Kick-off memo: X axis for a desktop 3D printer

An integrator builds desktop 3D printers for school workshops and wants the horizontal axis ready to fit into his frame. It is a belt-driven linear axis: a carriage moves the extruder left and right, while the frame's lift moves the whole unit up and down. He takes 50 a year.

The carriage bears a 0.5 kg extruder over a 200 mm working stroke at 50 mm/s. The drive must give it 22 N at that speed, guide friction included, in steps of 0.15 mm or finer. With carriage and extruder at mid-span, the axis may sag by 0.2 mm. Jobs run for hours, indoors, at 15 to 30 °C.

The frame is fixed. It has two upright 8 mm guide rods, 413.5 mm apart, and an M8 x 1.25 lift screw 30 mm inside each, all in one plane. The extruder has two M4 screws, 50 mm apart across the travel, and its hot end, 25 mm in diameter, hangs down between them. The controller has a half-stepping 12 V stepper output of 1.2 A a phase and a 5 V home input.

Without its leads the unit may fill 620 x 140 x 100 mm (length, width, height). It may weigh 1.8 kg without the extruder, since the lift carries it.

School technicians will look after it with hex keys and a spanner. The motor must come off without the axis being taken apart.

Aim for €120 in parts and work per axis, and €1,000 for all tooling together.

We are a small machine builder with lathes, mills, a saw, sheet-metal tools, several kinds of 3D printer and an assembly bench. Outside suppliers do moulding, casting, extrusion, laser cutting, circuit boards and standard motion parts.

The designer's answer:

**What has to pass through the middle**

The frame puts two guide rods and two lift screws in one upright plane, and the hot end hangs in that plane too. So nothing of the axis can run along its own centre line. I take two horizontal rods, one on each side. From the centre outward I need 14 mm for the hot end's window, 8.7 mm for a bar that holds a roller screw and its nut, and 3.3 mm for half a roller and its washer. That is 26 mm, so the rods lie 52 mm apart.

Carriage and extruder come to about 0.75 kg, or 3.7 N a rod. The clamps at the lifts are 388.5 mm apart. An 8 mm steel rod on simple supports then sags 3.7 × 388.5³ / (48 × 206,000 × 201) = 0.11 mm. A 6 mm rod would sag 0.34 mm, over the limit. Rods of 10 mm would add 0.22 kg that the lift must carry, for stiffness I don't need.

Ball bushings are the usual guide on such rods. But they fix the distance between the rods at every bushing, and a carriage a few tenths out would bind. I use 624 ball bearings, 13 x 5 mm, running directly on hardened rods. The front rod locates the carriage: at each end one roller sits on top and two slant under it, 120° apart. The rear rod runs between upper and lower rollers and is free sideways. The same bearing serves as belt idler and as guide on the upright rods, 26 in all, which keeps the buying cheap.

The carriage is in two halves, so that they can close on the rods. Six M4 bolts join them. The middle pair clamps solid pads. The outer pairs bend the halves slightly until the rollers have no play, and stops end that travel after 0.25 mm at the rear and 0.5 mm at the front. I estimate 10 N a roller, still to be tested.

**A flat belt loop with its pulley outside**

One option is a narrow belt loop in front of the front rod. With 30 N in each run, centred about 45 mm from the middle, it would press the front rod with 60 × (45 + 26) / 52 = 82 N and pull the rear one out with 22 N. A wide flat loop round both rods loads each with 30 N in compression, so the rod ends can simply bear on walls. I take the wide loop, with corner idlers 527 x 72 mm apart.

I turn the teeth outward, so that the smooth back runs on plain bearings. The pulley must then stand outside the loop. Against a straight run it would hardly engage, so two more idlers turn the belt in, and it wraps half the pulley: four teeth.

The motor is a NEMA 17 with 0.28 N m holding and 0.17 N m running. On T5 belt an eight-tooth pulley has a pitch radius of 6.37 mm, so it gives 170 / 6.37 = 26.7 N, of which I count on 26. Ten teeth would give 21 N, short of 22. Eight teeth move 40 mm a turn: 0.1 mm a half step, and 75 rpm at 50 mm/s. No reducer is needed.

The motor stands outboard of the guide rod. The carriage has 230.5 mm between its stops; a 42.3 mm motor inboard would leave 188 mm, less than the stroke.

The closed track is 1,321 mm long. I take an endless 1,400 mm belt and pinch the surplus out as a loop between two clamps on the carriage. A cut length would avoid the loop, but its ends could pull out of a clamp; this belt has none. The two inner idlers slide 3 mm each and take up 6 mm, more than one tooth.

At the motor end of the stroke the free spans are about 0.25 and 1.04 m. With 30 N of tension the short one goes slack at 30 × 1.29 / 1.04 = 37 N. That covers running, but not the 44 N of a stalled motor. Stall needs 36 N of tension, for which brackets and idlers must first be checked.

**One end locates, the other follows**

Each lift screw turns in an M8 nut, trapped between two printed halves and two side plates that reach out to the rods. Six of the nuts that hold this together have their middle only 5 to 5.5 mm from a side plate's leg, and the jaw of an open spanner needs about 8 mm. So they sit in hexagonal pockets, 3 mm deep, and a hex key at the screw's head does the job. Each plate has pockets for its upper or its lower screws only; that keeps the two plates of a lift alike, and the screws' heads face front and rear by turns. At the motor end, two blocks of three rollers hold the upright rod in both directions, 33 mm above and below the horizontal rods. If the idler end did the same, any error in the 413.5 mm spacing would jam the lift. So its two plates have opposed rollers that hold only sideways. The height limit stops me from spreading the rollers much further.

The end brackets are alike. Each sits on the rods and is held by clamps whose heel bolts down flat while the toe stands 0.2 mm off; closing the toe grips the rod. The four outermost clamps have an end wall that takes the belt's pull. At the motor the heel bolts are the motor's own four M3 screws. The toe bolts stay when the motor leaves, and the 20 mm pulley hub lifts out through the 22.4 mm pilot hole.

**Fifty sets and no moulds**

There are 20 different plastic shapes. Moulds for them would use up the tooling money many times over, and milling all those slanted seats and nut pockets takes too many set-ups. I print them in ABS filament, which bears the motor's warmth better than PLA. Printing asks that a piece lie, where its shape allows, so that its main bending runs along the layers: the rod clamps print with the seat upright, the two-roller forks on their side. No thread is cut in plastic: the screws end in steel nuts or in the motor.

The rods are sawn from ground shafting and chamfered. The home flag is laser-cut from stainless spring strip and folded once, so that it springs back from a knock. It breaks the beam of a slotted optical switch 3 mm before the stop, and nothing touches. Motor, belt, bearings, screws and switch are bought.

Four motor leads run loose to a four-pin plug. The home lead has its own three-pin plug and is tied to an eye on the idler end. Both join the frame's loom.

Assembly starts at the motor lift. The rods are clamped to it, the carriage slides on and gets its outer nuts, then comes the idler lift. Spacers, brackets, motor and the idler end's guide plates follow. The belt goes on last, is clamped and tensioned, and the outer carriage bolts are closed until nothing rocks.

**Against the memo**

- Stroke: met, 230.5 mm between stops, with 200 mm used from home.
- Speed: met, 50 mm/s at 75 rpm.
- Force: to be tested. The motor's running torque gives 26 N, less what the six idlers and the tightly bent belt take.
- Step: met, 0.1 mm.
- Sag under the 0.5 kg extruder: to be tested. The rods account for 0.11 mm, and 0.03 mm more by their own weight; the printed parts add to it.
- Frame rods, lift screws and extruder screws: met, with guides 413.5 mm apart, lift nuts 30 mm inside them and extruder nuts 50 mm apart. The window is 28 mm wide for the 25 mm hot end. The extruder's screws must end 6.2 to 11 mm below the carriage's top face, as longer ones would touch the rods.
- Controller: met, 1.2 A a phase at 12 V and a 5 V home signal.
- Room: met, 546 x 126 x 87 mm, spare belt loop included.
- Mass: about 1.5 kg by estimate; to be weighed.
- Long jobs at 30 °C: to be tested, above all the clamps beside the motor and the carriage window, 1.5 mm from the hot end. ABS softens near 100 °C; if the integrator's hot end brings the window near that, the carriage needs another plastic.
- Hand tools: met. Pockets hold the nuts beside the side plates' legs, so their screws need only a hex key; hex keys and a spanner serve the motor, the belt and the carriage bolts. Motor removal: met, once the belt clamps are opened and the belt is off the pulley.
- Cost: not shown, neither the €120 nor the €1,000 for tooling; both must be priced before release. Printing without tooling, one bearing size and like brackets serve it.

Some weak spots stay open. The pulley and idlers are smaller than belt makers advise, which costs belt life: the maker must say how much, or they must grow. The endless belt surrounds the upright rods and screws, so changing it means freeing one end of each; I have to ask the integrator if his frame allows that. Roller preload is set by feel, and the rod clamps depend on how true their seats print; the one needs a measured setting, the other a gauge. The axis has no stop circuit of its own: the operator cuts the supply. Whether the printer has a stop switch for that is a question to the integrator.

design.py (build123d, millimetres) builds the pieces and their assembly, and ends with product, the parts list, where each made piece names the folder of its shop programs. Its other words: bodies: what moves as one, the first standing still; joins: how the copies of a body hold; joints: a tree, each at 0 in the pose drawn; stops: copies that meet at the end of a range; couples: gears, screws, belts and cables; order: each copy with the way it comes from, and how far; show: about six seconds of the product at work; stands: false if it is held, hung or bolted down; mounted: what a wall, door or bench holds; along: threaded on before the wire is fixed; part_of: the larger machine; carries: the load of its use; yearly: how many are made in a year; spec: the ratings, loads, sizes and flows of such a product; drives: what moves each axis; tools: tool points with their payload; harnesses: wires and cables with their ends, holds and runs, cut to length. Part 1 of 2:

FILE: design.py
"""X axis of the RepRap Mendel printer: a belt-driven carriage on two rods, between an idler end and a motor end."""

import math
from collections import defaultdict

from build123d import *


# Heights count from the plane of the rods.
ROD_D, ROD_L, ROD_Y, ROD_HEIGHT, ROD_CHAMFER = 8, 505, 26, 40, 0.5  # the rods reach the walls of the blind clamps
Z_ROD_HOLE = 10  # round the printer's upright 8 mm guide rods
GUIDE_OFFSET = 30  # Mendel Z base, at both ends: from the lift screw to its upright guide rod

# Hardware
M4_HOLE, M3_HOLE, LEAD_IN, POCKET_PLAY, NUT_PRESS = 4.4, 3.4, 0.4, 0.3, 0.15
M4_NUT_AF, M4_NUT_H, LOCK_NUT_H = 7, 3.2, 5  # ISO 4032 and ISO 10511
M3_NUT_AF, M3_NUT_H = 5.5, 2.4
M8_NUT_AF, M8_NUT_H = 13, 6.8
WASHER_T, WIDE_WASHER_T, M3_WASHER_T = 0.8, 1, 0.5
ROLLER_D, ROLLER_W = 13, 5  # 624 bearing
ROLLER_REACH = (ROD_D + ROLLER_D) / 2  # from a rod's axis to its roller's
ROLLER_SEAT = ROLLER_W / 2 + WASHER_T  # from a roller's middle to the face that it is bolted to

# End bracket
BRACKET_IN, BRACKET_OUT, BRACKET_W, BRACKET_Z, BRACKET_T = 21.5, 39, 82, 3, 5  # in and out: from the motor's axis
BRACKET_X, BRACKET_TOP = 232, BRACKET_Z + BRACKET_T
RIDGE_H, RIDGE_EAR = 3, 2
RIB_X, RIB_W, RIB_H = 24, 4, 4
CLAMP_BOLT_Y, CLAMP_W, CLAMP_Y, CLAMP_BOTTOM = 35, 12, (10.5, 40), -9.5
CLAMP_BELLY, CLAMP_RAMP, CLAMP_BLEND, CLAMP_NIP, STOP_WALL = -12, (24, 29.5), 4, 0.2, 2
SPACER_D = 12

# Motor: NEMA 17 face
MOTOR_W, MOTOR_L, MOTOR_HOLES, MOTOR_CORNER = 42.3, 34, 31, 4
PILOT_D, PILOT_H, SHAFT_D, SHAFT_L, SHAFT_FLAT = 22, 2, 5, 22, 2
STATOR_Z, STATOR_L, ROTOR_D, AIR_GAP, COIL_ROOM, INSULATOR_H = 9, 15, 22, 0.1, 36, 4
POLES, POLE_W, COIL_R, COIL_T, ROTOR_TEETH, MAGNET_T = 8, 3.5, (13.2, 17.2), 2.8, 50, 2
MOTOR_BEARING_D, MOTOR_BEARING_W, MOTOR_BEARING_Z = 16, 5, (1, 27)  # 625 bearings
TIE_SEAT, TIE_L, LEAD_Z, LEAD_PITCH = 31.5, 26, 31.5, 1.6
TAPE_T, TAPE_W = 0.3, 19

# Belt and pulley: T5
BELT_PITCH, BELT_W, BELT_BACK, TOOTH_H, TOOTH_TIP, TOOTH_ROOT, CORD_DEPTH = 5, 5, 1, 1.2, 1.8, 2.65, 0.42
PULLEY_TEETH, HUB_D, HUB_H, PULLEY_H, PULLEY_BORE, GRUB_NUT_R, GRUB_L = 8, 20, 9, 16, 5.2, 4.5, 6
PULLEY_FLAT = SHAFT_FLAT + (PULLEY_BORE - SHAFT_D) / 2
PITCH_R = PULLEY_TEETH * BELT_PITCH / (2 * math.pi)
IDLER_X, IDLER_Y = 31.5, 36  # x: from the motor's axis
IDLER_R = ROLLER_D / 2 + BELT_BACK - CORD_DEPTH
WRAP_IDLER_Y = PITCH_R + IDLER_R  # two more idlers turn the belt in round the pulley
TENSION_SLOT_X = (31, 34)  # these two slide outward and take up 6 mm of belt, more than one tooth
BELT_TENSION = 30  # newtons: both spans stay taut up to a pull of 37, against 26 running
BELT_Z = BRACKET_Z - WIDE_WASHER_T - ROLLER_SEAT
BELT_Y = IDLER_Y + ROLLER_D / 2  # the belt's back
BELT_FACE = BELT_Y + BELT_BACK + TOOTH_H  # the crests of its teeth
LOOP_R, LOOP_FLANK_R, LOOP_ROOT_R = 7.5, 44, 3.4

# Carriage
CARRIAGE_X, CARRIAGE_L, CARRIAGE_TOP, CARRIAGE_BOTTOM, SPLIT = -26.5, 96, 15.5, -20, 1.5
CARRIAGE_Y = ROD_Y - ROLLER_SEAT
WINDOW_L, WINDOW_Y, ROD_RELIEF = 70, 14, 10.5
JOIN_X, JOIN_PITCH = 42, 16
STRAIGHT_X, STRAIGHT_GRIP = 32.5, 5.5
SLANT, SLANT_OUTER_X, SLANT_INNER_X, SLANT_WASHERS, SLANT_GRIP, SLANT_BORE = 30, 42, 23, 5, 6.5, 10
SLANT_SEAT = ROLLER_W / 2 + SLANT_WASHERS * WASHER_T
LOWER_FRONT, PAD_Y, FLEX_GROOVE_W, FLEX_R = 39, 7, 4, 1.8
ROOF_RIDGE = -SLANT_SEAT / math.cos(math.radians(SLANT))
PRELOAD_GAP, POST_GAP = 0.25, 0.5  # travel of the rear and the front bolts, in whole layers
POST_Y, POST_PLAY, LEDGE_Z = (-20, -9.5), 1, -13.5
TOWER_X, TOWER_W, TOWER_T, TOWER_BOTTOM, BRIDGE_Z, TOWER_NUT_WALL = 7, 30, 10, -16.5, 5, 3
TOWER_ROOM = 2  # under the tower, where the roof's edge rises as the front bolts close
TAB_ROOT, TAB_TIP, TAB_Y = 32, 17, 30.5
EXTRUDER_PITCH = 50  # RepRap extruder mount: two M4 x 16 with washers through a base of 5 to 8, or M4 x 20 through 9 to 12
EXTRUDER_ROOF = 3
BELT_CLAMP_W, BELT_CLAMP_H, BELT_CLAMP_T, BELT_CLAMP_PITCH = 10, 30, 9.4, 18
BELT_CHANNEL_W, BELT_SQUEEZE = 6, 0.2
BOLT_Z = 9  # paired bolts lie this far above and below what they clamp

# Nut traps, side plates and side clamps; x counts outward from the lift screw
IDLER_LIFT_X, MOTOR_LIFT_X = -188, 165.5  # the idler lift is pushed out against its bracket
TRAP_IN, TRAP_OUT, TRAP_W, TRAP_H, LIFT_HOLE = 13.5, 12.5, 14, 18, 8.8
TRAP_BOLT_X = 7.5
JIG_NUT_WALL = 2
SIDE_T, LEG_W, LEG_H, WASHER_ROOM, SIDE_NUT_DEPTH = 5, 10, 28, 13, 3
SIDE_Y, LEG_X = TRAP_W / 2 + SIDE_T, TRAP_OUT + LEG_W / 2
SIDE_CLAMP_Y, SIDE_CLAMP_H, SIDE_GAP = 40, 30, 0.5  # each jaw stops this far short of the rod's middle

# Three-roller Z plates; x counts from the upright guide rod
MOTOR_GUIDE_X, TRIPLE_ROLLER_Z, TRIPLE_ANGLE = MOTOR_LIFT_X + GUIDE_OFFSET, 33, 45
TRIPLE_BOLT_X, TRIPLE_BOLT_Z, ARM_H, TRIPLE_DECK = 10, 19.5, 9, (24.5, 28)
FORK_LUG_W, FORK_LUG_Y, SLANT_LUG_W, SLANT_LUG_T, ROLLER_ROOM = 10, 14, 10, 4, 14.5
GRIP_SLOT, FORK_PLAY = 1.2, 0.2
FORK_CHEEK_Y = ROLLER_SEAT + FORK_PLAY / 2

# Two-roller Z plates; heights count from the back of the fork
IDLER_GUIDE_X, TWIN_T, TWIN_BASE, TWIN_H = IDLER_LIFT_X - GUIDE_OFFSET, 11, 14, 39
TWIN_LUG_Y, TWIN_ROLLER_Z, TWIN_GRIP_Z, TWIN_BOLT_Y = (5.5, 18), 26.5, 33, 35.5
TWIN_LOWER_Z, TWIN_WING, TWIN_NUT_SEAT, TWIN_SOLE_Y = -1, 9, 5, 14  # the lower plate's place, ends and soles
TWIN_X = IDLER_GUIDE_X - ROLLER_SEAT - TWIN_T / 2

# Home flag and switch
FLAG_T, FLAG_BEND_R, FLAG_CORNER, FLAG_W, FLAG_Y, BLADE_H, BLADE_L = 0.4, 1.6, 1.5, 10, -19, 4, 40
FLAG_ARM_X, FLAG_ARM_Y = (-15, -7), -9
FOOT_Y, FOOT_Z, FOOT_NUT_WALL, BOARD_SCREW_Y = (-5.5, 19), (-26, -18.5), 1.5, (0, 9)
TIE_ARM_Z, EYE_Y, EYE_Z, EYE_WALL, EYE_SLOT = (-19.5, -15.5), (38, 45), -22.5, 2, 2
BOARD_W, BOARD_Y, BOARD_T, BOARD_HOLE = 9, (-27, 29), 1.6, 3.2
OPTO_L, OPTO_W, OPTO_H, OPTO_SLOT, OPTO_FLOOR = 13, 6, 10.5, 5, 3  # ITR9608-F

TRAVEL = (IDLER_LIFT_X + TRAP_IN + CARRIAGE_L / 2 - CARRIAGE_X, MOTOR_LIFT_X - TRAP_IN - CARRIAGE_L / 2 - CARRIAGE_X)
HOME = IDLER_LIFT_X - LEG_X + BLADE_L + JOIN_X - CARRIAGE_X  # the flag reaches the beam
STROKE = 200
SPACER_L = BRACKET_X - BRACKET_IN - MOTOR_LIFT_X - TRAP_OUT - LEG_W

# The belt's cords, from a tooth gap at the carriage: lengths, and bends as radius and angle to the left
BELT_START_X, IDLER_BEND, IDLER_STEP = CARRIAGE_X + TOWER_X + BELT_PITCH / 2, (IDLER_R, 90), IDLER_Y - WRAP_IDLER_Y
TO_PULLEY = [BRACKET_X + IDLER_X - BELT_START_X, IDLER_BEND, IDLER_STEP, IDLER_BEND, IDLER_X]
BELT_TRACK = [*TO_PULLEY, (PITCH_R, -180), IDLER_X, IDLER_BEND, IDLER_STEP, IDLER_BEND, 2 * (BRACKET_X + IDLER_X), IDLER_BEND, 2 * IDLER_Y, IDLER_BEND,
              BRACKET_X + IDLER_X + BELT_START_X]

X, Y, Z = Vector(1, 0, 0), Vector(0, 1, 0), Vector(0, 0, 1)
SIDES = (-1, 1)
ON_BASE = (Align.CENTER, Align.CENTER, Align.MIN)


# ---------------------------------------------------------------- shared features

def frame(at, way, across=None):
    """A place whose z points along way; a nut's corners point along across."""
    return Plane(at, x_dir=across or (Z if abs(way.X) > 0.1 else X), z_dir=way).location


def block(xs, ys, zs, mode=Mode.ADD):
    with Locations((sum(xs) / 2, sum(ys) / 2, sum(zs) / 2)):
        Box(*(abs(b - a) for a, b in (xs, ys, zs)), mode=mode)


def pocket(at, way, depth, d):
    with Locations(frame(at, way)):
        Cylinder(d / 2, depth, align=ON_BASE, mode=Mode.SUBTRACT)


def lead_in(at, way, d):
    with Locations(frame(at, way)):
        Cone(d / 2 + LEAD_IN, d / 2 - LEAD_IN, 2 * LEAD_IN, align=ON_BASE, mode=Mode.SUBTRACT)


def hole(at, way, depth, d=M4_HOLE):
    """A through hole with a lead-in at both mouths."""
    pocket(at, way, depth, d)
    lead_in(at, way, d)
    lead_in(Vector(at) + way * depth, -way, d)


def nut_pocket(at, way, depth, af=M4_NUT_AF, across=None, slot=0, play=POCKET_PLAY):
    """A hexagonal pocket; with slot it runs out sideways, so that the nut slides in."""
    with BuildSketch(Plane(frame(at, way, across))) as outline:
        RegularPolygon((af + play) / 2, 6, major_radius=False)
        if slot:
            Rectangle(slot, af + play, align=(Align.MIN, Align.CENTER))
    extrude(outline.sketch, depth, dir=way, mode=Mode.SUBTRACT)


def along_rod(y, z, length, x=0, mode=Mode.SUBTRACT, d=ROD_D):
    with Locations((x, y, z)):
        Cylinder(d / 2, length, rotation=(0, 90, 0), mode=mode)


def slant_axle(x, side):
    """Seat and direction of a slanted roller under the front rod; side -1 leans toward the belt."""
    s, c = math.sin(math.radians(SLANT)), math.cos(math.radians(SLANT))
    way = Vector(0, side * s, c)
    return Vector(x, -ROD_Y + side * ROLLER_REACH * c, -ROLLER_REACH * s) - way * SLANT_SEAT, way


def roof(y):
    """Height of the lower carriage's roof, on which the slanted rollers stand."""
    return ROOF_RIDGE - abs(y + ROD_Y) * math.tan(math.radians(SLANT))


def triple_axle(side):
    """Seat and direction of a slanted roller on a three-roller Z plate."""
    s, c = math.sin(math.radians(TRIPLE_ANGLE)), math.cos(math.radians(TRIPLE_ANGLE))
    way = Vector(s, -side * c, 0)
    return Vector(ROLLER_REACH * c, side * ROLLER_REACH * s, TRIPLE_ROLLER_Z) - way * ROLLER_SEAT, way


# ---------------------------------------------------------------- guide and carriage

def make_guide_rod():
    with BuildPart() as rod:
        Cylinder(ROD_D / 2, ROD_L, rotation=(0, 90, 0))
        chamfer(rod.edges().filter_by(GeomType.CIRCLE), ROD_CHAMFER)
    return rod.part


def make_upper_carriage():
    tower = (TOWER_X - TOWER_W / 2, TOWER_X + TOWER_W / 2)
    with BuildPart() as upper:
        with BuildSketch(Plane.XY.offset(SPLIT)):
            RectangleRounded(CARRIAGE_L, 2 * CARRIAGE_Y, 1.5)
            Rectangle(WINDOW_L, 2 * WINDOW_Y, mode=Mode.SUBTRACT)
        extrude(amount=CARRIAGE_TOP - SPLIT)
        for side in SIDES:
            along_rod(side * ROD_Y, 0, CARRIAGE_L, d=ROD_RELIEF)
        # Extruder tab over the rear rod; bridge and belt tower over the front rod
        with BuildSketch(Plane.XY.offset(BRIDGE_Z)):
            with Locations((TOWER_X, 0)):
                Polygon((-TAB_ROOT / 2, CARRIAGE_Y), (TAB_ROOT / 2, CARRIAGE_Y), (TAB_TIP / 2, TAB_Y), (-TAB_TIP / 2, TAB_Y), align=None)
        extrude(amount=CARRIAGE_TOP - BRIDGE_Z)
        block(tower, (-BELT_Y, -CARRIAGE_Y), (BRIDGE_Z, CARRIAGE_TOP))
        block(tower, (-BELT_Y, TOWER_T - BELT_Y), (TOWER_BOTTOM, BRIDGE_Z))
        chamfer(upper.faces().sort_by(Axis.Y)[0].edges(), 0.8)
        for side in SIDES:
            # A forked post round each front bolt lands on a ledge of the lower half and ends the bolt's travel
            block((side * WINDOW_L / 2, side * CARRIAGE_L / 2), POST_Y, (LEDGE_Z + POST_GAP, SPLIT))
            block((side * JOIN_X - M4_HOLE / 2, side * JOIN_X + M4_HOLE / 2), (POST_Y[0], -JOIN_PITCH), (CARRIAGE_BOTTOM, SPLIT), Mode.SUBTRACT)
            for k in (-1, 0, 1):
                hole((side * JOIN_X, k * JOIN_PITCH, CARRIAGE_BOTTOM), Z, CARRIAGE_TOP - CARRIAGE_BOTTOM)
            for bar in SIDES:
                hole((side * STRAIGHT_X, bar * CARRIAGE_Y, ROLLER_REACH), Y * -bar, STRAIGHT_GRIP)
                nut_pocket((side * STRAIGHT_X, bar * (CARRIAGE_Y - STRAIGHT_GRIP), ROLLER_REACH), Y * -bar, 8)
            # Room for the nut of the inner slanted roller
            pocket(*slant_axle(side * SLANT_INNER_X, 1), 19, 9)
            for level in SIDES:
                at = Vector(TOWER_X + side * BELT_CLAMP_PITCH / 2, -BELT_Y, BELT_Z + level * BOLT_Z)
                pocket(at, Y, TOWER_T + 1, M4_HOLE)
                lead_in(at, Y, M4_HOLE)
                nut_pocket(at + Y * TOWER_NUT_WALL, Y, LOCK_NUT_H + POCKET_PLAY, across=X * side, slot=7)
            # The extruder's plain nuts are drawn up into tight pockets; its screws may reach from 6.2 to 11 below the top
            mount = Vector(TOWER_X, side * EXTRUDER_PITCH / 2, CARRIAGE_TOP)
            hole(mount, -Z, EXTRUDER_ROOF)
            nut_pocket(mount - Z * EXTRUDER_ROOF, -Z, M4_NUT_H, play=-NUT_PRESS)
            nut_pocket(mount - Z * (EXTRUDER_ROOF + M4_NUT_H), -Z, CARRIAGE_TOP - EXTRUDER_ROOF - M4_NUT_H)
    return upper.part


def make_lower_carriage():
    """The middle bolts clamp the pads. The outer ones are closed until the carriage no longer rocks; their stops guard the webs against overtightening."""
    eave, stop = roof(-LOWER_FRONT), SPLIT - PRELOAD_GAP
    with BuildPart() as lower:
        # Roof for the slanted rollers, pad, bending groove and rear bar
        with BuildSketch(Plane.YZ) as section:
            Polygon((-LOWER_FRONT, CARRIAGE_BOTTOM), (CARRIAGE_Y, CARRIAGE_BOTTOM), (CARRIAGE_Y, stop), (PAD_Y + FLEX_GROOVE_W, stop),
                    (PAD_Y + FLEX_GROOVE_W, eave), (PAD_Y, eave), (PAD_Y, SPLIT), (-PAD_Y, SPLIT), (-PAD_Y, eave),
                    (LOWER_FRONT - 2 * ROD_Y, eave), (-ROD_Y, ROOF_RIDGE), (-LOWER_FRONT, eave), align=None)
            fillet(section.vertices().group_by(Axis.Y)[1].sort_by(Axis.X)[-3:], FLEX_R)
        extrude(amount=CARRIAGE_L / 2, both=True)
        block((-WINDOW_L / 2, WINDOW_L / 2), (-WINDOW_Y, WINDOW_Y), (CARRIAGE_BOTTOM, SPLIT), Mode.SUBTRACT)
        # The rear bar keeps its full height only round its bolts, as their stops
        block((-WINDOW_L / 2, WINDOW_L / 2), (WINDOW_Y, CARRIAGE_Y), (-SPLIT, SPLIT), Mode.SUBTRACT)
        along_rod(ROD_Y, 0, CARRIAGE_L, d=ROD_RELIEF)
        # Pocket for the belt tower
        block((TOWER_X - TOWER_W / 2 - 1, TOWER_X + TOWER_W / 2 + 1), (-BELT_Y, TOWER_T - BELT_Y + 1), (TOWER_BOTTOM - TOWER_ROOM, 0), Mode.SUBTRACT)
        for side in SIDES:
            # Level ledge for the upper half's post
            block((side * (WINDOW_L / 2 - POST_PLAY), side * CARRIAGE_L / 2), (POST_Y[0] - POST_PLAY, POST_Y[1]), (LEDGE_Z, SPLIT), Mode.SUBTRACT)
            for k in (-1, 0, 1):
                hole((side * JOIN_X, k * JOIN_PITCH, CARRIAGE_BOTTOM), Z, SPLIT - CARRIAGE_BOTTOM)
            hole((side * STRAIGHT_X, CARRIAGE_Y, -ROLLER_REACH), -Y, STRAIGHT_GRIP)
            nut_pocket((side * STRAIGHT_X, CARRIAGE_Y - STRAIGHT_GRIP, -ROLLER_REACH), -Y, 8)
            for x, lean in ((SLANT_OUTER_X, -1), (SLANT_INNER_X, 1)):
                seat, way = slant_axle(side * x, lean)
                hole(seat, -way, SLANT_GRIP)
                pocket(seat - way * SLANT_GRIP, -way, 10, SLANT_BORE)
    return lower.part


def make_belt_clamp():
    """Its two T5 ribs mesh with the belt, and both ends seat on the tower, so that no screw force squeezes the belt by more than 0.2."""
    channel = BELT_BACK + TOOTH_H - BELT_SQUEEZE
    foot, tip = (BELT_PITCH - TOOTH_TIP) / 2, (BELT_PITCH - TOOTH_ROOT) / 2
    with BuildPart() as clamp:
        with BuildSketch(Plane.XZ):
            RectangleRounded(BELT_CLAMP_W, BELT_CLAMP_H, 1)
        extrude(amount=BELT_CLAMP_T)
        # Channel and ribs
        with BuildSketch():
            Rectangle(BELT_CLAMP_W, channel, align=(Align.CENTER, Align.MAX))
            with Locations((BELT_CLAMP_PITCH / 2 - 2 * BELT_PITCH, -channel)), GridLocations(BELT_PITCH, 0, 2, 1):
                Polygon((-foot, 0), (foot, 0), (tip, channel - BELT_BACK), (-tip, channel - BELT_BACK), align=None, mode=Mode.SUBTRACT)
        extrude(amount=BELT_CHANNEL_W / 2, both=True, mode=Mode.SUBTRACT)
        for level in SIDES:
            hole((0, 0, level * BOLT_Z), -Y, BELT_CLAMP_T)
    return clamp.part


def make_home_flag():
    """Spring strip, so that it comes back from a knock. The blade is folded upward, and lies higher than the carriage's underside."""
    half, (far, near) = FLAG_W / 2, FLAG_ARM_X
    fold_y = FLAG_Y + FLAG_T / 2 + FLAG_BEND_R
    with BuildPart() as flag:
        with BuildSketch() as tab:
            Polygon((half, half), (-half, half), (-half, FLAG_ARM_Y), (far, FLAG_ARM_Y), (far, fold_y), (-half, fold_y),
                    (-half, -JOIN_PITCH - half), (half, -JOIN_PITCH - half), align=None)
            fillet(tab.vertices() - tab.vertices().group_by(Axis.Y)[1], FLAG_CORNER)
            with Locations(((near - half) / 2, fold_y)):
                SlotCenterToCenter(FLAG_BEND_R, -half - near, rotation=90, mode=Mode.SUBTRACT)
            with Locations((0, 0), (0, -JOIN_PITCH)):
                Circle(M4_HOLE / 2, mode=Mode.SUBTRACT)
        extrude(amount=-FLAG_T)
        with BuildSketch(Plane.YZ.offset(far)):
            with Locations((fold_y, FLAG_BEND_R)):
                Circle(FLAG_BEND_R + FLAG_T)
                Circle(FLAG_BEND_R, mode=Mode.SUBTRACT)
                Rectangle(FLAG_W, FLAG_W, align=Align.MAX, mode=Mode.INTERSECT)
        extrude(amount=near - far)
        with BuildSketch(Plane.XZ.offset(-FLAG_Y)) as blade:
            with Locations((near, FLAG_BEND_R)):
                Rectangle(BLADE_L + near, BLADE_H, align=(Align.MAX, Align.MIN))
            fillet(blade.vertices().sort_by_distance((near, FLAG_BEND_R, 0))[1:], FLAG_CORNER)
        extrude(amount=FLAG_T / 2, both=True)
    return flag.part


# ---------------------------------------------------------------- ends

def make_end_bracket():
    """One shape for both ends: it carries the motor, or lets the upright guide rod through."""
    with BuildPart() as bracket:
        with BuildSketch(Plane.XY.offset(BRACKET_Z)) as plate:
            with Locations(((BRACKET_OUT - BRACKET_IN) / 2, 0)):
                Rectangle(BRACKET_IN + BRACKET_OUT, BRACKET_W)
            chamfer(plate.vertices(), 1.5)
            with Locations((BRACKET_OUT, -ROD_Y), (BRACKET_OUT, ROD_Y)):
                Rectangle(2 * RIDGE_EAR, ROD_D)
        extrude(amount=BRACKET_T)
        # Ridges of the rods' shape locate the upper Z plate
        length = BRACKET_IN + BRACKET_OUT + RIDGE_EAR
        for side in SIDES:
            along_rod(side * ROD_Y, BRACKET_TOP + RIDGE_H - ROD_D / 2, length, length / 2 - BRACKET_IN, Mode.ADD)
        # Rod seats
        with BuildSketch(Plane.YZ.offset(-BRACKET_IN)):
            with Locations((-ROD_Y, 0), (ROD_Y, 0)):
                RegularPolygon(ROD_D / 2, 8, major_radius=False, rotation=22.5)
        extrude(amount=ROD_L / 2 + STOP_WALL - BRACKET_X + BRACKET_IN, mode=Mode.SUBTRACT)
        with BuildSketch(Plane.XZ):
            with Locations((RIB_X, BRACKET_TOP)):
                Trapezoid(RIB_W, RIB_H, 80, align=(Align.CENTER, Align.MIN))
        extrude(amount=BRACKET_W / 2, both=True)
        hole((0, 0, BRACKET_Z), Z, BRACKET_T, PILOT_D + 0.4)  # NEMA 17 pilot
        pocket((-IDLER_GUIDE_X - BRACKET_X, 0, BRACKET_Z), Z, BRACKET_T, Z_ROD_HOLE)
        spots = [(IDLER_X, IDLER_Y), (-TWIN_X - BRACKET_X, TWIN_BOLT_Y)]
        spots += [(end * MOTOR_HOLES / 2, y) for end in SIDES for y in (MOTOR_HOLES / 2, CLAMP_BOLT_Y)]
        for x, y in spots:
            for side in SIDES:
                hole((x, side * y, BRACKET_Z), Z, BRACKET_T)
        # Slots in which the two inner idlers tension the belt
        with BuildSketch(Plane.XY.offset(BRACKET_Z)):
            with Locations(*[(sum(TENSION_SLOT_X) / 2, side * WRAP_IDLER_Y) for side in SIDES]):
                SlotCenterToCenter(TENSION_SLOT_X[1] - TENSION_SLOT_X[0], M4_HOLE)
        extrude(amount=BRACKET_T, mode=Mode.SUBTRACT)
        chamfer(bracket.edges(Select.LAST).filter_by(Plane.XY), LEAD_IN)
    return bracket.part


def rod_clamp(heel_hole, blind=False):
    """Its heel is bolted flat to the bracket. The toe bolt closes the nip, which grips the rod; the toe then lands, and keeps the bolt from bending
    the bracket further over the rod. A blind clamp ends in a wall, which takes the belt's pull on the rod's end face."""
    toe, rod_end = BRACKET_Z - CLAMP_NIP, ROD_L / 2 - BRACKET_X - MOTOR_HOLES / 2
    outer, wall = (rod_end + STOP_WALL, STOP_WALL) if blind else (CLAMP_W / 2, 0)
    near, far = ROD_Y - ROD_D / 2, ROD_Y + ROD_D / 2
    with BuildPart() as clamp:
        with BuildSketch(Plane.YZ.offset(outer)) as side:
            Polygon((CLAMP_Y[0], CLAMP_BELLY), (CLAMP_RAMP[0], CLAMP_BELLY), (CLAMP_RAMP[1], CLAMP_BOTTOM), (CLAMP_Y[1], CLAMP_BOTTOM), (CLAMP_Y[1], toe),
                    (near - LEAD_IN, toe), (near - 2 * LEAD_IN, BRACKET_Z), (CLAMP_Y[0], BRACKET_Z), align=None)
            fillet(side.vertices().filter_by_position(Axis.X, near, far), CLAMP_BLEND)
        extrude(amount=-CLAMP_W)
        with BuildSketch(Plane.YZ.offset(outer - wall)):
            Polygon((near, 0), (far, 0), (far + LEAD_IN, toe), (near - LEAD_IN, toe), align=None)
            with Locations((ROD_Y, 0)):
                Circle(ROD_D / 2)
        extrude(amount=-CLAMP_W, mode=Mode.SUBTRACT)
        hole((0, CLAMP_BOLT_Y, CLAMP_BOTTOM), Z, toe - CLAMP_BOTTOM)
        hole((0, MOTOR_HOLES / 2, CLAMP_BELLY), Z, BRACKET_Z - CLAMP_BELLY, heel_hole)
    return clamp.part


def other_hand(shape):
    with BuildPart() as piece:
        add(shape)
        mirror(about=Plane.XZ, mode=Mode.REPLACE)
    return piece.part


def make_motor_clamp():
    """A motor screw passes through its heel; with the motor off, the toe bolt still keeps it round the rod."""
    return rod_clamp(M3_HOLE)


def make_motor_end_clamp():
    return rod_clamp(M3_HOLE, blind=True)


def make_mirrored_motor_end_clamp():
    return other_hand(make_motor_end_clamp())


def make_idler_clamp():
    return rod_clamp(M4_HOLE, blind=True)


def make_mirrored_idler_clamp():
    return other_hand(make_idler_clamp())


def make_bracket_spacer():
    """A sleeve on each rod, which sets the motor lift off from the motor's clamps."""
    with BuildPart() as spacer:
        Cylinder(SPACER_D / 2, SPACER_L, align=ON_BASE)
        hole((0, 0, 0), Z, SPACER_L, ROD_D + POCKET_PLAY)
    return spacer.part


def make_side_clamp():
    depth = SIDE_CLAMP_Y - ROD_Y
    with BuildPart() as clamp:
        block((-LEG_W / 2, LEG_W / 2), (SIDE_GAP, depth), (-SIDE_CLAMP_H / 2, SIDE_CLAMP_H / 2))
        chamfer(clamp.edges().filter_by(Axis.Y), 1)
        along_rod(0, 0, LEG_W)
        for level in SIDES:
            hole((0, SIDE_GAP, level * BOLT_Z), Y, depth - SIDE_GAP)
    return clamp.part


def side_plate(upper_outline, bolts=()):
    """A cheek of the nut trap, with a leg that reaches out to a rod."""
    with BuildPart() as plate:
        with BuildSketch(Plane.XZ.offset(-SIDE_Y)) as cheek:
            Polygon(*[(x, -z) for x, z in upper_outline], *reversed(upper_outline), align=None)
            fillet(cheek.vertices(), 1)
        extrude(amount=SIDE_T)
        block((TRAP_OUT, TRAP_OUT + LEG_W), (SIDE_Y, ROD_Y - SIDE_GAP), (-LEG_H / 2, LEG_H / 2))
        along_rod(ROD_Y, 0, LEG_W, LEG_X)
        for level in SIDES:
            hole((LEG_X, TRAP_W / 2, level * BOLT_Z), Y, ROD_Y - SIDE_GAP - TRAP_W / 2)
            for x, z in ((-TRAP_BOLT_X, BOLT_Z), (TRAP_BOLT_X, BOLT_Z), *bolts):
                hole((x, TRAP_W / 2, level * z), Y, SIDE_T)
            # Room for the washer beside the leg
            pocket((TRAP_BOLT_X, SIDE_Y, level * BOLT_Z), Y, ROD_Y, WASHER_ROOM)
        # No spanner reaches the nuts beside the leg, so pockets keep them from turning; the opposite plate, turned over, holds the other level's
        for x, z in ((TRAP_BOLT_X, BOLT_Z), *bolts[:1]):
            nut_pocket((x, SIDE_Y - SIDE_NUT_DEPTH, z), Y, SIDE_NUT_DEPTH)
    return plate.part


def make_idler_side_plate():
    return side_plate([(-TRAP_IN, TRAP_H), (TRAP_OUT + LEG_W, TRAP_H)])


def make_motor_side_plate():
    tip, top, under = GUIDE_OFFSET + TRIPLE_BOLT_X + ARM_H / 2, TRIPLE_BOLT_Z + ARM_H / 2, TRIPLE_BOLT_Z - ARM_H / 2
    web = TRAP_OUT + LEG_W
    outline = [(-TRAP_IN, TRAP_H), (TRAP_OUT - 4, TRAP_H), (TRAP_OUT + 2, top), (tip - 2, top), (tip, top - 2), (tip, under + 2), (tip - 2, under),
               (web + 5, under), (web + 1, under - 4)]
    return side_plate(outline, [(GUIDE_OFFSET + end * TRIPLE_BOLT_X, TRIPLE_BOLT_Z) for end in SIDES])


def make_nut_trap():
    """Half of the trap for the M8 lift nut."""
    flats = M8_NUT_AF + POCKET_PLAY
    corner = flats / math.sqrt(3)
    with BuildPart() as trap:
        block((-TRAP_IN, TRAP_OUT - POCKET_PLAY), (-TRAP_W / 2, TRAP_W / 2), (0, TRAP_H))
        chamfer(trap.edges().filter_by(Axis.Z), LEAD_IN)
        hole((0, 0, 0), Z, TRAP_H, LIFT_HOLE)
        with BuildSketch():
            Polygon((corner, 0), (0, flats), (-corner, 0), (0, -flats), align=None)  # holds four flats of the nut
        extrude(amount=M8_NUT_H / 2 + 0.1, mode=Mode.SUBTRACT)
        for end in SIDES:
            hole((end * TRAP_BOLT_X, -TRAP_W / 2, BOLT_Z), Y, TRAP_W)
    return trap.part


def nut_jig(half_height):
    """Holds the four nuts of the side clamps, whose screws draw both side plates against it."""
    with BuildPart() as jig:
        Box(LEG_W, TRAP_W, 2 * half_height)
        for level in SIDES:
            hole((0, -TRAP_W / 2, level * BOLT_Z), Y, TRAP_W)
            for side in SIDES:
                nut_pocket((0, side * (TRAP_W / 2 - JIG_NUT_WALL), level * BOLT_Z), Y * -side, M4_NUT_H + POCKET_PLAY, slot=LEG_W)
    return jig.part


def make_motor_nut_jig():
    return nut_jig(LEG_H / 2)


def make_idler_nut_jig():
    (sole, instep), (under, over) = FOOT_Z, TIE_ARM_Z
    knee = SIDE_Y + SIDE_GAP
    plain = nut_jig(TRAP_H)
    with BuildPart() as jig:
        add(plain)
        # Foot for the home board, and an arm with an eye for the tie of its lead; the side clamp backs both against a knock
        with BuildSketch(Plane.YZ):
            Polygon((-TRAP_W / 2, -TRAP_H), (FOOT_Y[0], under), (FOOT_Y[0], sole), (FOOT_Y[1], sole), (FOOT_Y[1], under),
                    (EYE_Y[0], under), (EYE_Y[0], EYE_Z), (EYE_Y[1], EYE_Z), (EYE_Y[1], over), (knee + over - instep, over), (knee, instep),
                    (TRAP_W / 2, instep), (TRAP_W / 2, -TRAP_H), align=None)
        extrude(amount=LEG_W / 2, both=True)
        block((-LEG_W, LEG_W), (EYE_Y[0] + EYE_WALL, EYE_Y[1] - EYE_WALL), (EYE_Z + EYE_WALL, EYE_Z + EYE_WALL + EYE_SLOT), Mode.SUBTRACT)
        for y in BOARD_SCREW_Y:
            pocket((0, y, sole), Z, instep - sole, M3_HOLE)
            nut_pocket((0, y, sole + FOOT_NUT_WALL), Z, M3_NUT_H + POCKET_PLAY, M3_NUT_AF, slot=LEG_W)
    return jig.part


def make_three_roller_plate():
    half = TRIPLE_BOLT_X + ARM_H / 2
    back = -ROLLER_REACH - FORK_LUG_W / 2
    lug_h = ROD_HEIGHT - TRIPLE_DECK[0]
    with BuildPart() as plate:
        block((back, half), (-TRAP_W / 2, TRAP_W / 2), (TRIPLE_BOLT_Z - ARM_H / 2, TRIPLE_DECK[0]))
        with BuildSketch(Plane.XY.offset(TRIPLE_DECK[0])):
            seat, way = triple_axle(1)
            corner = seat + Z.cross(way) * (SLANT_LUG_W / 2)
            deck = [(half, TRAP_W / 2), (corner.X, corner.Y), (0, FORK_LUG_Y - 3), (back, FORK_LUG_Y - 3)]
            Polygon(*deck, *[(x, -y) for x, y in reversed(deck)], align=None)
        extrude(amount=TRIPLE_DECK[1] - TRIPLE_DECK[0])
        with BuildSketch(Plane.XY.offset(TRIPLE_DECK[0])):
            for side in SIDES:
                with Locations((-ROLLER_REACH, side * (FORK_CHEEK_Y + FORK_LUG_Y) / 2)):
                    Rectangle(FORK_LUG_W, FORK_LUG_Y - FORK_CHEEK_Y)
                seat, way = triple_axle(side)
                middle = seat - way * (SLANT_LUG_T / 2)
                with Locations((middle.X, middle.Y)):
                    Rectangle(SLANT_LUG_W, SLANT_LUG_T, rotation=side * TRIPLE_ANGLE)
                # A web braces each slanted lug against the fork
                front = seat - Z.cross(way) * side * (SLANT_LUG_W / 2)
                rear = front - way * SLANT_LUG_T
                Polygon(*[(front.X, front.Y), (rear.X, rear.Y), (-ROLLER_REACH, rear.Y), (-ROLLER_REACH, side * FORK_CHEEK_Y)][::side], align=None)
        extrude(amount=lug_h)
        chamfer(plate.edges().group_by(Axis.Z)[-1], 1)
        pocket((0, 0, 0), Z, ROD_HEIGHT, Z_ROD_HOLE)
        pocket((-ROLLER_REACH, -FORK_CHEEK_Y, TRIPLE_ROLLER_Z), Y, 2 * FORK_CHEEK_Y, ROLLER_ROOM)
        # The straight roller is pushed against the upright rod along this slot; its bolt closes the fork's play with 85 N, and then keeps the grip
        with BuildSketch(Plane.XZ):
            with Locations((-ROLLER_REACH, TRIPLE_ROLLER_Z)):
                SlotCenterToCenter(GRIP_SLOT, M4_HOLE)
        extrude(amount=FORK_LUG_Y, both=True, mode=Mode.SUBTRACT)
        chamfer(plate.edges(Select.LAST).filter_by(Plane.XZ), LEAD_IN)
        for side in SIDES:
            seat, way = triple_axle(side)
            hole(seat, -way, SLANT_LUG_T)
            pocket(seat, way, 2 * ROLLER_SEAT, ROLLER_ROOM)
            hole((side * TRIPLE_BOLT_X, -TRAP_W / 2, TRIPLE_BOLT_Z), Y, TRAP_W)
    return plate.part


def two_roller_plate(foot, sole=0, wing=TWIN_BASE):
    """A fork with two opposed rollers; the cross screw draws it together and sets their grip."""
    inner, outer = TWIN_LUG_Y
    half = [*foot, (outer + 3, TWIN_BASE), (outer, TWIN_BASE + 3), (outer, TWIN_H - 2),
            (outer - 3, TWIN_H), (inner, TWIN_H), (inner, TWIN_BASE - 2), (inner - 2, TWIN_BASE - 4)]
    with BuildPart() as plate:
        with BuildSketch(Plane.YZ):
            Polygon(*half, *[(-y, z) for y, z in reversed(half)], align=None)
        extrude(amount=TWIN_T / 2, both=True)
        pocket((IDLER_GUIDE_X - TWIN_X, 0, 0), Z, TWIN_BASE, Z_ROD_HOLE)
        for side in SIDES:
            hole((0, side * TWIN_BOLT_Y, sole), Z, wing - sole)
            hole((-TWIN_T / 2, side * ROLLER_REACH, TWIN_ROLLER_Z), X, TWIN_T)
            hole((0, side * inner, TWIN_GRIP_Z), Y * side, outer - inner)
    return plate.part


def make_two_roller_plate():
    end = BRACKET_W / 2
    plain = two_roller_plate([(end, 0), (end, TWIN_BASE - 1), (end - 1, TWIN_BASE)])
    with BuildPart() as plate:
        add(plain)
        for side in SIDES:
            along_rod(side * ROD_Y, RIDGE_H - ROD_D / 2, TWIN_T)
    return plate.part


def make_lower_two_roller_plate():
    """Its soles are bolted flat to the bracket and bridge the rods with play, so that the bolts don't bend the fork; its ends hold their nuts."""
    end, sole, room = BRACKET_W / 2, TWIN_LOWER_Z - BRACKET_Z, ROD_D / 2 + POCKET_PLAY
    plain = two_roller_plate([(TWIN_SOLE_Y + sole, 0), (TWIN_SOLE_Y, sole), (end, sole), (end, TWIN_WING - 1), (end - 1, TWIN_WING),
                              (CLAMP_RAMP[1], TWIN_WING), (CLAMP_RAMP[0], TWIN_BASE)], sole, TWIN_WING)
    with BuildPart() as plate:
        add(plain)
        for side in SIDES:
            block((-TWIN_T / 2, TWIN_T / 2), (side * ROD_Y - room, side * ROD_Y + room), (sole, TWIN_LOWER_Z), Mode.SUBTRACT)
            along_rod(side * ROD_Y, TWIN_LOWER_Z, TWIN_T, d=2 * room)
            nut_pocket((0, side * TWIN_BOLT_Y, TWIN_NUT_SEAT), Z, TWIN_WING)
    return plate.part


def make_home_board():
    with BuildPart() as board:
        block((-BOARD_W / 2, BOARD_W / 2), BOARD_Y, (0, BOARD_T))
        for y in BOARD_SCREW_Y:
            pocket((0, y, 0), Z, BOARD_T, BOARD_HOLE)
    return board.part


def make_home_switch():
    with BuildPart() as switch:
        Box(OPTO_W, OPTO_L, OPTO_H, align=ON_BASE)
        block((-OPTO_W, OPTO_W), (-OPTO_SLOT / 2, OPTO_SLOT / 2), (OPTO_FLOOR, OPTO_H), Mode.SUBTRACT)
    return switch.part


# ---------------------------------------------------------------- belt drive

def make_pulley():
    tip = PITCH_R - CORD_DEPTH
    root = tip - TOOTH_H - 0.2
    with BuildPart() as pulley:
        Cylinder(HUB_D / 2, HUB_H, align=ON_BASE)
        chamfer(pulley.edges().filter_by(GeomType.CIRCLE), LEAD_IN)
        with BuildSketch(Plane.XY.offset(HUB_H)):
            Circle(tip)
            with PolarLocations(0, PULLEY_TEETH):
                Polygon((root, -TOOTH_TIP / 2), (tip, -TOOTH_ROOT / 2 - 0.2), (tip, TOOTH_ROOT / 2 + 0.2), (root, TOOTH_TIP / 2), align=None, mode=Mode.SUBTRACT)
        extrude(amount=PULLEY_H - HUB_H)
        # The D-shaped bore closes to a push fit on the NEMA 17 shaft as it is printed; the grub screw stands opposite the flat, and draws the two flats together
        with BuildSketch():
            Circle(PULLEY_BORE / 2)
            with Locations((PULLEY_FLAT, 0)):
                Rectangle(SHAFT_D, SHAFT_D, align=(Align.MIN, Align.CENTER), mode=Mode.SUBTRACT)
        extrude(amount=PULLEY_H, mode=Mode.SUBTRACT)
        lead_in((0, 0, 0), Z, PULLEY_BORE)
        lead_in((0, 0, PULLEY_H), -Z, PULLEY_BORE)
        pocket((0, 0, HUB_H / 2), -X, HUB_D, M3_HOLE)
        nut_pocket((POCKET_PLAY - GRUB_NUT_R, 0, HUB_H / 2), -X, M3_NUT_H + POCKET_PLAY, M3_NUT_AF, across=-Z, slot=HUB_H)
    return pulley.part


def cord_length(moves):
    return sum(move[0] * math.radians(abs(move[1])) if isinstance(move, tuple) else move for move in moves)


def stretched_pitch(moves):
    return cord_length(moves) / round(cord_length(moves) / BELT_PITCH)


def toothed_belt(start, heading, moves):
    """A belt whose cords follow moves (a length, or a radius and an angle to the left), with the teeth on its right."""
    at, way = Vector(start), X.rotate(Axis.Z, heading)
    cords, strips = [], []
    for move in moves:
        if isinstance(move, tuple):
            radius, angle = move
            centre = at + Z.cross(way) * math.copysign(radius, angle)
            stations = [(centre + (at - centre).rotate(Axis.Z, angle * f), way.rotate(Axis.Z, angle * f)) for f in (0, 0.5, 1)]
            edge = Edge.make_three_point_arc
        else:
            stations, edge = [(at, way), (at + way * move, way)], Edge.make_line
        cord, back, land = (edge(*(p + Z.cross(w) * left for p, w in stations)) for left in (0, BELT_BACK - CORD_DEPTH, -CORD_DEPTH))
        cords.append(cord)
        strips.append(Face(Wire([back, Edge.make_line(back @ 1, land @ 1), land, Edge.make_line(land @ 0, back @ 0)])))
        at, way = stations[-1]
    pitch = stretched_pitch(moves)
    teeth, run = [], pitch / 2
    for cord in cords:
        while run < cord.length:
            teeth.append(Plane(cord @ (run / cord.length), x_dir=cord % (run / cord.length), z_dir=Z).location)
            run += pitch
        run -= cord.length
    crest, flank = -CORD_DEPTH - TOOTH_H, (TOOTH_ROOT - TOOTH_TIP) / 2 / TOOTH_H
    foot = TOOTH_TIP / 2 - crest * flank
    with BuildPart() as belt:
        with BuildSketch():
            add(strips)
            with Locations(*teeth):
                Polygon((-TOOTH_TIP / 2, crest), (TOOTH_TIP / 2, crest), (foot, 0), (-foot, 0), align=None)
        extrude(amount=BELT_W)
    return belt.part


def make_belt():
    """The taut part, 261 teeth from clamp to clamp: its back runs on six idlers, its teeth wrap half of the pulley."""
    return toothed_belt((BELT_START_X, -IDLER_Y - IDLER_R), 0, BELT_TRACK)


def make_belt_loop():
    """The other 19 teeth of the same belt, which come out from under the clamps, meet back to back and travel with the carriage."""
    neck, rib = BELT_CLAMP_PITCH / 2 - BELT_CLAMP_W / 2 - LOOP_ROOT_R, 1.5 * BELT_PITCH
    flare = math.degrees(math.acos((neck + LOOP_FLANK_R) / (LOOP_R + LOOP_FLANK_R)))
    half = [rib - neck - LOOP_ROOT_R, (LOOP_ROOT_R, -90), (LOOP_FLANK_R, -flare)]
    return toothed_belt((-rib, CORD_DEPTH + TOOTH_H), 0, [*half, (LOOP_R, 180 + 2 * flare), *reversed(half)])


# ---------------------------------------------------------------- bought stepper motor; its face lies at z = 0

def motor_outline(z, grow=0, corner=MOTOR_CORNER):
    with BuildSketch(Plane.XY.offset(z)) as outline:
        Rectangle(MOTOR_W, MOTOR_W)
        chamfer(outline.vertices(), corner)
        fillet(outline.vertices(), 2)
        if grow:
            offset(amount=grow)
    return outline.sketch


MOTOR_CORNERS = [(a * MOTOR_HOLES / 2, b * MOTOR_HOLES / 2) for a in SIDES for b in SIDES]
STATOR_TOP = STATOR_Z + STATOR_L
SEGMENT_L = (STATOR_L - MAGNET_T) / 2


def make_motor_front_cap():
    with BuildPart() as cap:
        extrude(motor_outline(0), STATOR_Z)
        with Locations((0, 0, -PILOT_H)):
            Cylinder(PILOT_D / 2, PILOT_H, align=ON_BASE)
        with BuildSketch(Plane.XY.offset(STATOR_Z)):
            RegularPolygon(COIL_ROOM / 2, POLES, major_radius=False, rotation=180 / POLES)
        extrude(amount=-5, mode=Mode.SUBTRACT)
        Cylinder(MOTOR_BEARING_D / 2 + 2, MOTOR_BEARING_Z[0] + MOTOR_BEARING_W, align=ON_BASE)
        pocket((0, 0, MOTOR_BEARING_Z[0]), Z, STATOR_Z, MOTOR_BEARING_D)
        pocket((0, 0, -PILOT_H), Z, STATOR_Z, 10)
        for x, y in MOTOR_CORNERS:
            pocket((x, y, 0), Z, STATOR_Z, 3)
    return cap.part


def make_motor_rear_cap():
    with BuildPart() as cap:
        extrude(motor_outline(STATOR_TOP), MOTOR_L - STATOR_TOP)
        with BuildSketch(Plane.XY.offset(STATOR_TOP)):
            RegularPolygon(COIL_ROOM / 2, POLES, major_radius=False, rotation=180 / POLES)
        extrude(amount=7.5, mode=Mode.SUBTRACT)
        with Locations((0, 0, MOTOR_BEARING_Z[1])):
            Cylinder(MOTOR_BEARING_D / 2 + 2, MOTOR_BEARING_W, align=ON_BASE)
        pocket((0, 0, MOTOR_BEARING_Z[1]), Z, MOTOR_BEARING_W + 0.5, MOTOR_BEARING_D)
        pocket((0, 0, STATOR_TOP), Z, MOTOR_L, 9)
        for x, y in MOTOR_CORNERS:
            pocket((x, y, STATOR_TOP), Z, MOTOR_L, 3.2)
            pocket((x, y, TIE_SEAT), Z, MOTOR_L, 6.2)
        block((-MOTOR_W / 2, -COIL_ROOM / 2), (-4, 4), (STATOR_TOP, LEAD_Z + 1), Mode.SUBTRACT)
    return cap.part


def make_motor_lead_board():
    """The board on which the coil ends meet the leads, with their outlet."""
    with BuildPart() as outlet:
        block((-MOTOR_W / 2, -COIL_ROOM / 2), (-4, 4), (STATOR_TOP, LEAD_Z + 1))
        block((-COIL_ROOM / 2, -12), (-7, 7), (LEAD_Z - 2, LEAD_Z - 1))
    return outlet.part


def make_motor_stator():
    bore = ROTOR_D / 2 + AIR_GAP
    with BuildPart() as stator:
        extrude(motor_outline(STATOR_Z), STATOR_L)
        with BuildSketch(Plane.XY.offset(STATOR_Z)):
            RegularPolygon(COIL_ROOM / 2, POLES, major_radius=False, rotation=180 / POLES)
            Circle(bore + 1.5, mode=Mode.SUBTRACT)
            with PolarLocations(COIL_ROOM / 3, POLES):
                Rectangle(COIL_ROOM / 2, POLE_W, mode=Mode.SUBTRACT)
            Circle(bore)
            with PolarLocations(bore + 1, POLES, 180 / POLES):
                Rectangle(3, 1.2)
            for k in range(-2, 3):
                with PolarLocations(bore, POLES, k * 360 / ROTOR_TEETH):
                    Rectangle(1.2, 0.7)
            with Locations(*MOTOR_CORNERS):
                Circle(1.6)
        extrude(amount=STATOR_L, mode=Mode.SUBTRACT)
    return stator.part


def make_motor_coil():
    with BuildPart() as coil:
        with BuildSketch(Plane.YZ.offset(COIL_R[0])):
            RectangleRounded(POLE_W + 2 * COIL_T, STATOR_L + 2 * COIL_T, COIL_T)
            Rectangle(POLE_W, STATOR_L, mode=Mode.SUBTRACT)
        extrude(amount=COIL_R[1] - COIL_R[0])
    return coil.part


def make_motor_insulator():
    """The rim of the coil former at each end of the stator."""
    with BuildPart() as rim:
        with BuildSketch():
            RegularPolygon(COIL_ROOM / 2, POLES, major_radius=False, rotation=180 / POLES)
            RegularPolygon(COIL_R[1], POLES, major_radius=False, rotation=180 / POLES, mode=Mode.SUBTRACT)
        extrude(amount=INSULATOR_H)
    return rim.part


def make_motor_shaft():
    front = MOTOR_BEARING_Z[0] + MOTOR_BEARING_W
    with BuildPart() as shaft:
        with Locations((0, 0, -SHAFT_L)):
            Cylinder(SHAFT_D / 2, SHAFT_L + MOTOR_BEARING_Z[1] + MOTOR_BEARING_W, align=ON_BASE)
        chamfer(shaft.edges().filter_by(GeomType.CIRCLE), 0.3)
        with Locations((0, 0, front)):
            Cylinder(3.5, MOTOR_BEARING_Z[1] - front, align=ON_BASE)
        block((SHAFT_FLAT, SHAFT_D), (-SHAFT_D, SHAFT_D), (-SHAFT_L, -5), Mode.SUBTRACT)
    return shaft.part


def make_motor_rotor():
    with BuildPart() as segment:
        with BuildSketch():
            Circle(ROTOR_D / 2)
            Circle(3.5, mode=Mode.SUBTRACT)
            with PolarLocations(ROTOR_D / 2, ROTOR_TEETH):
                Rectangle(1.4, 0.75, mode=Mode.SUBTRACT)
        extrude(amount=SEGMENT_L)
    return segment.part


def make_motor_tie_screw():
    with BuildPart() as screw:
        Cylinder(2.8, 2.4, align=ON_BASE)
        fillet(screw.edges().sort_by(Axis.Z)[-1], 1.2)
        with Locations((0, 0, -TIE_L)):
            Cylinder(1.5, TIE_L, align=ON_BASE)
        with Locations((0, 0, 2.4)):
            Box(3.2, 0.8, 3, mode=Mode.SUBTRACT)
            Box(0.8, 3.2, 3, mode=Mode.SUBTRACT)
    return screw.part


def make_motor_tape():
    with BuildPart() as tape:
        extrude(motor_outline(1, TAPE_T), MOTOR_L - 1)
        extrude(motor_outline(1), MOTOR_L - 1, mode=Mode.SUBTRACT)
        block((-TAPE_W / 2, TAPE_W / 2), (-MOTOR_W / 2 - TAPE_T, MOTOR_W / 2 + TAPE_T), (MOTOR_L, MOTOR_L + TAPE_T))
        block((-MOTOR_W, -MOTOR_W / 2), (-5, 5), (LEAD_Z - 2, MOTOR_L), Mode.SUBTRACT)
    return tape.part


# ---------------------------------------------------------------- standard parts

def make_ring(bore, outside, height):
    with BuildPart() as ring:
        Cylinder(outside / 2, height, align=ON_BASE)
        pocket((0, 0, 0), Z, height, bore)
    return ring.part

def make_roller():
    """Outer ring of a 624 bearing, with its shields."""
    with BuildPart() as ring:
        Cylinder(ROLLER_D / 2, ROLLER_W, align=ON_BASE)
        chamfer(ring.edges().filter_by(GeomType.CIRCLE), 0.2)
        pocket((0, 0, 0), Z, ROLLER_W, 7)
        pocket((0, 0, 0), Z, 0.3, 11)
        pocket((0, 0, ROLLER_W), -Z, 0.3, 11)
    return ring.part


def make_screw(d, length):
    head, key = {3: (5.5, 2.5), 4: (7, 3)}[d]
    with BuildPart() as screw:
        Cylinder(head / 2, d, align=ON_BASE)
        with Locations((0, 0, -length)):
            Cylinder(d / 2, length, align=ON_BASE)
        rims = screw.edges().filter_by(GeomType.CIRCLE).sort_by(Axis.Z)
        chamfer([rims[0], rims[-1]], d / 10)
        with BuildSketch(Plane.XY.offset(d)):
            RegularPolygon(key / 2, 6, major_radius=False)
        extrude(amount=-0.55 * d, mode=Mode.SUBTRACT)
    return screw.part


def make_grub_screw():
    with BuildPart() as screw:
        with Locations((0, 0, -GRUB_L)):
            Cylinder(1.5, GRUB_L, align=ON_BASE)
        chamfer(screw.edges().sort_by(Axis.Z)[0], 0.35)
        with BuildSketch():
            RegularPolygon(0.75, 6, major_radius=False)
        extrude(amount=-2, mode=Mode.SUBTRACT)
    return screw.part


def make_nut(d, af, height, collar=0):
    with BuildPart() as nut:
        with BuildSketch():
            RegularPolygon(af / 2, 6, major_radius=False)
        extrude(amount=height)
        if collar:
            with Locations((0, 0, height)):
                Cone(af / 2 - 0.2, af / 2 - 0.7, collar, align=ON_BASE)
        pocket((0, 0, 0), Z, height + collar, d)
    return nut.part


PLUG_L, PLUG_H = 13, 5.8  # KK 254 crimp housing


def make_plug(pins):
    with BuildPart() as plug:
        Box(PLUG_L, pins * 2.54 + 0.6, PLUG_H, align=(Align.MIN, Align.CENTER, Align.CENTER))
        with Locations((PLUG_L, 0, 0)), GridLocations(0, 2.54, 1, pins):
            Box(12, 1.2, 1.2, mode=Mode.SUBTRACT)
    return plug.part


# ---------------------------------------------------------------- where each copy sits, in the order of assembly

PLACES = defaultdict(list)  # piece: the places of its copies
ROLLERS = []  # outer ring, centre, axis
THICKNESS = {"Washer": WASHER_T, "Wide washer": WIDE_WASHER_T, "Guide washer": WIDE_WASHER_T, "Washer M3": M3_WASHER_T, "Roller": ROLLER_W, "Lock nut": LOCK_NUT_H}
LOCKED = ("Washer", "Lock nut")
ROLLING = ("Washer", "Roller", "Washer")


def point(x, y, z):
    return [x, y, z + ROD_HEIGHT]


def curve(points, count=32):
    """Evenly spaced points on a smooth line, for a loose lead."""
    line = Edge.make_spline([Vector(point(*p)) for p in points])
    return [list(line @ (k / count)) for k in range(count + 1)]


def place(piece, where):
    PLACES[piece].append(Pos(0, 0, ROD_HEIGHT) * where)
    return f"{piece}-{len(PLACES[piece])}"


def put(copies, way=None, travel=30):
    copies = [copies] if isinstance(copies, str) else copies
    return {"put": copies} if way is None else {"put": copies, "from": list(way), "travel": travel}


def stack(seats, way, pieces):
    """Steps that thread pieces on, one after another, from each seat along way."""
    steps, rise = [], 0
    for piece in pieces:
        spots = [Vector(seat) + way * rise for seat in seats]
        if piece == "Roller":
            for at in spots:
                rings = [place("Roller inner ring", frame(at, way)), place("Roller", frame(at, way))]
                ROLLERS.append((rings[1], at + way * (ROLLER_W / 2), way))
                steps.append(put(rings, way, 18))
        else:
            steps.append(put([place(piece, frame(at, way)) for at in spots], way, 18))
        rise += THICKNESS[piece]
    return steps


def bolts(seats, way, size, over=("Washer",), grip=0, under=()):
    """Steps for screws whose heads point along way: over lies under the head, under lies beyond grip mm of work."""
    steps = stack(seats, way, over)
    rise = sum(THICKNESS[piece] for piece in over)
    steps.append(put([place(f"Screw {size}", frame(Vector(seat) + way * rise, way)) for seat in seats], way, int(size[3:]) + 5))
    return steps + stack([Vector(seat) - way * grip for seat in seats], -way, under)


def copies_in(steps):
    return [c for step in steps for c in (copies_in(step["steps"]) if "group" in step else step["put"]) if c[0] != "@"]


def straight_rollers(bar, level):
    seats = [Vector(CARRIAGE_X + end * STRAIGHT_X, bar * CARRIAGE_Y, level * ROLLER_REACH) for end in SIDES]
    nuts = [place("Nut", frame(seat - Y * bar * STRAIGHT_GRIP, Y * -bar)) for seat in seats]
    return [*({"put": [nut], "path": [[0, -bar * 4.5, 0], [-end * 20, 0, 0], [0, 0, 40]]} for nut, end in zip(nuts, SIDES)),
            *bolts(seats, Y * bar, "M4x16", ROLLING)]


def carriage_steps():
    lower = [put(place("Lower carriage", Pos(CARRIAGE_X, 0, 0))), *straight_rollers(1, -1)]
    for x, lean in ((SLANT_OUTER_X, -1), (SLANT_INNER_X, 1)):
        axles = [slant_axle(CARRIAGE_X + end * x, lean) for end in SIDES]
        lower += bolts([seat - way * SLANT_GRIP for seat, way in axles], -axles[0][1], "M4x25", grip=SLANT_GRIP, under=(*["Washer"] * SLANT_WASHERS, "Roller", *LOCKED))
    upper = [put(place("Upper carriage", Pos(CARRIAGE_X, 0, 0))), *straight_rollers(-1, 1), *straight_rollers(1, 1)]
    for end in SIDES:
        x = CARRIAGE_X + TOWER_X + end * BELT_CLAMP_PITCH / 2
        upper.insert(1, put([place("Lock nut", frame((x, TOWER_NUT_WALL - BELT_Y, BELT_Z + level * BOLT_Z), Y)) for level in SIDES], X * end, 60))
    upper.insert(1, put(EXTRUDER_NUTS, -Z, 40))
    return [{"group": "lower half", "steps": lower}, put("@lower half"), {"group": "upper half", "steps": upper}, put("@upper half", Z, 40), *join_steps()]


def join_steps():
    """Six bolts through both halves; two of them carry the home flag. Only the middle pair gets its nuts before the carriage is on the rods."""
    spots = {(end, k): (CARRIAGE_X + end * JOIN_X, k * JOIN_PITCH) for end in SIDES for k in (-1, 0, 1)}
    small = (1, 0)
    return [*bolts([(*at, CARRIAGE_TOP) for key, at in spots.items() if key != small], Z, "M4x45", ("Wide washer",)),
            *bolts([(*spots[small], CARRIAGE_TOP)], Z, "M4x45"),
            *stack([(*at, CARRIAGE_BOTTOM) for at in spots.values()], -Z, ("Washer",)),
            put(place("Home flag", Pos(CARRIAGE_X - JOIN_X, 0, CARRIAGE_BOTTOM - WASHER_T)), -Z), *join_nuts((0,))]


def join_nuts(rows):
    flagged = ((-1, 0), (-1, -1))
    return stack([(CARRIAGE_X + end * JOIN_X, k * JOIN_PITCH, CARRIAGE_BOTTOM - WASHER_T - FLAG_T * ((end, k) in flagged)) for end in SIDES for k in rows], -Z, ("Lock nut",))


def leg_bolts(x, z, out, size, washer="Washer"):
    """An upper and a lower screw beside the legs; each has its nut in the pocket of one side plate and its head on the other."""
    steps = []
    for level in SIDES:
        way = Y * (-out * level)
        steps += bolts([Vector(x, 0, level * z) + way * SIDE_Y], way, size, (washer,), 2 * SIDE_Y - SIDE_NUT_DEPTH, ("Lock nut",))
    return steps


def trap_steps(lift_x, out, kind, upper_half, size, between=()):
    """Lift nut, trap halves and nut jig between two side plates; out is the way to the end of the axis."""
    upright = Pos(lift_x, 0, 0) * Rot(0, 0, 90 - 90 * out)
    turned = upright * Rot(180, 0, 0)
    rear, front = (upright, turned)[::out]
    jig_x = lift_x + out * LEG_X
    nuts = [place("Nut", frame((jig_x, side * (TRAP_W / 2 - JIG_NUT_WALL), level * BOLT_Z), Y * -side)) for side in SIDES for level in SIDES]
    jig = [put(place(f"{kind} nut jig", Pos(jig_x, 0, 0) * Rot(0, 0, 90 + 90 * out))), put(nuts, X * -out)]
    trap = [put(place("Nut trap", turned)), put(place("Lift nut", Pos(lift_x, 0, 0.1 - M8_NUT_H / 2)), Z), put(place(upper_half, upright), Z)]
    steps = [put(place(f"{kind} side plate", rear)), {"group": f"{kind} jig", "steps": jig}, put(f"@{kind} jig", X * out, 40),
             {"group": f"{kind} trap", "steps": trap}, put(f"@{kind} trap", -Y), *between, put(place(f"{kind} side plate", front), -Y, 40)]
    washer = "Wide washer" if kind == "Idler" else "Washer"
    steps += bolts([(lift_x - out * TRAP_BOLT_X, -SIDE_Y, level * BOLT_Z) for level in SIDES], -Y, size, (washer,), 2 * SIDE_Y, LOCKED)
    return steps + leg_bolts(lift_x + out * TRAP_BOLT_X, BOLT_Z, out, size, washer)


def three_roller_steps(level):
    name, origin = f"three-roller plate {'upper' if level > 0 else 'lower'}", Vector(MOTOR_GUIDE_X, 0, 0)
    steps = [put(place("Three-roller Z plate", Pos(origin) * Rot(90 - 90 * level, 0, 0)))]
    for side in SIDES:
        seat, way = triple_axle(side)
        washer, roller, *fixing = bolts([origin + Vector(seat.X, seat.Y, level * seat.Z)], way, "M4x16", ("Washer", "Roller"), SLANT_LUG_T, LOCKED)
        steps += [put(washer["put"], Z * level), put(roller["put"], Z * level), *fixing]
    axle = origin + Vector(-ROLLER_REACH, 0, level * TRIPLE_ROLLER_Z)
    steps += [put(step["put"], Z * level) for step in stack([axle - Y * ROLLER_SEAT], Y, ROLLING)]
    steps += bolts([axle + Y * FORK_LUG_Y], Y, "M4x40", grip=2 * FORK_LUG_Y, under=LOCKED)
    return [{"group": name, "steps": steps}, put(f"@{name}", -Y, 50)]
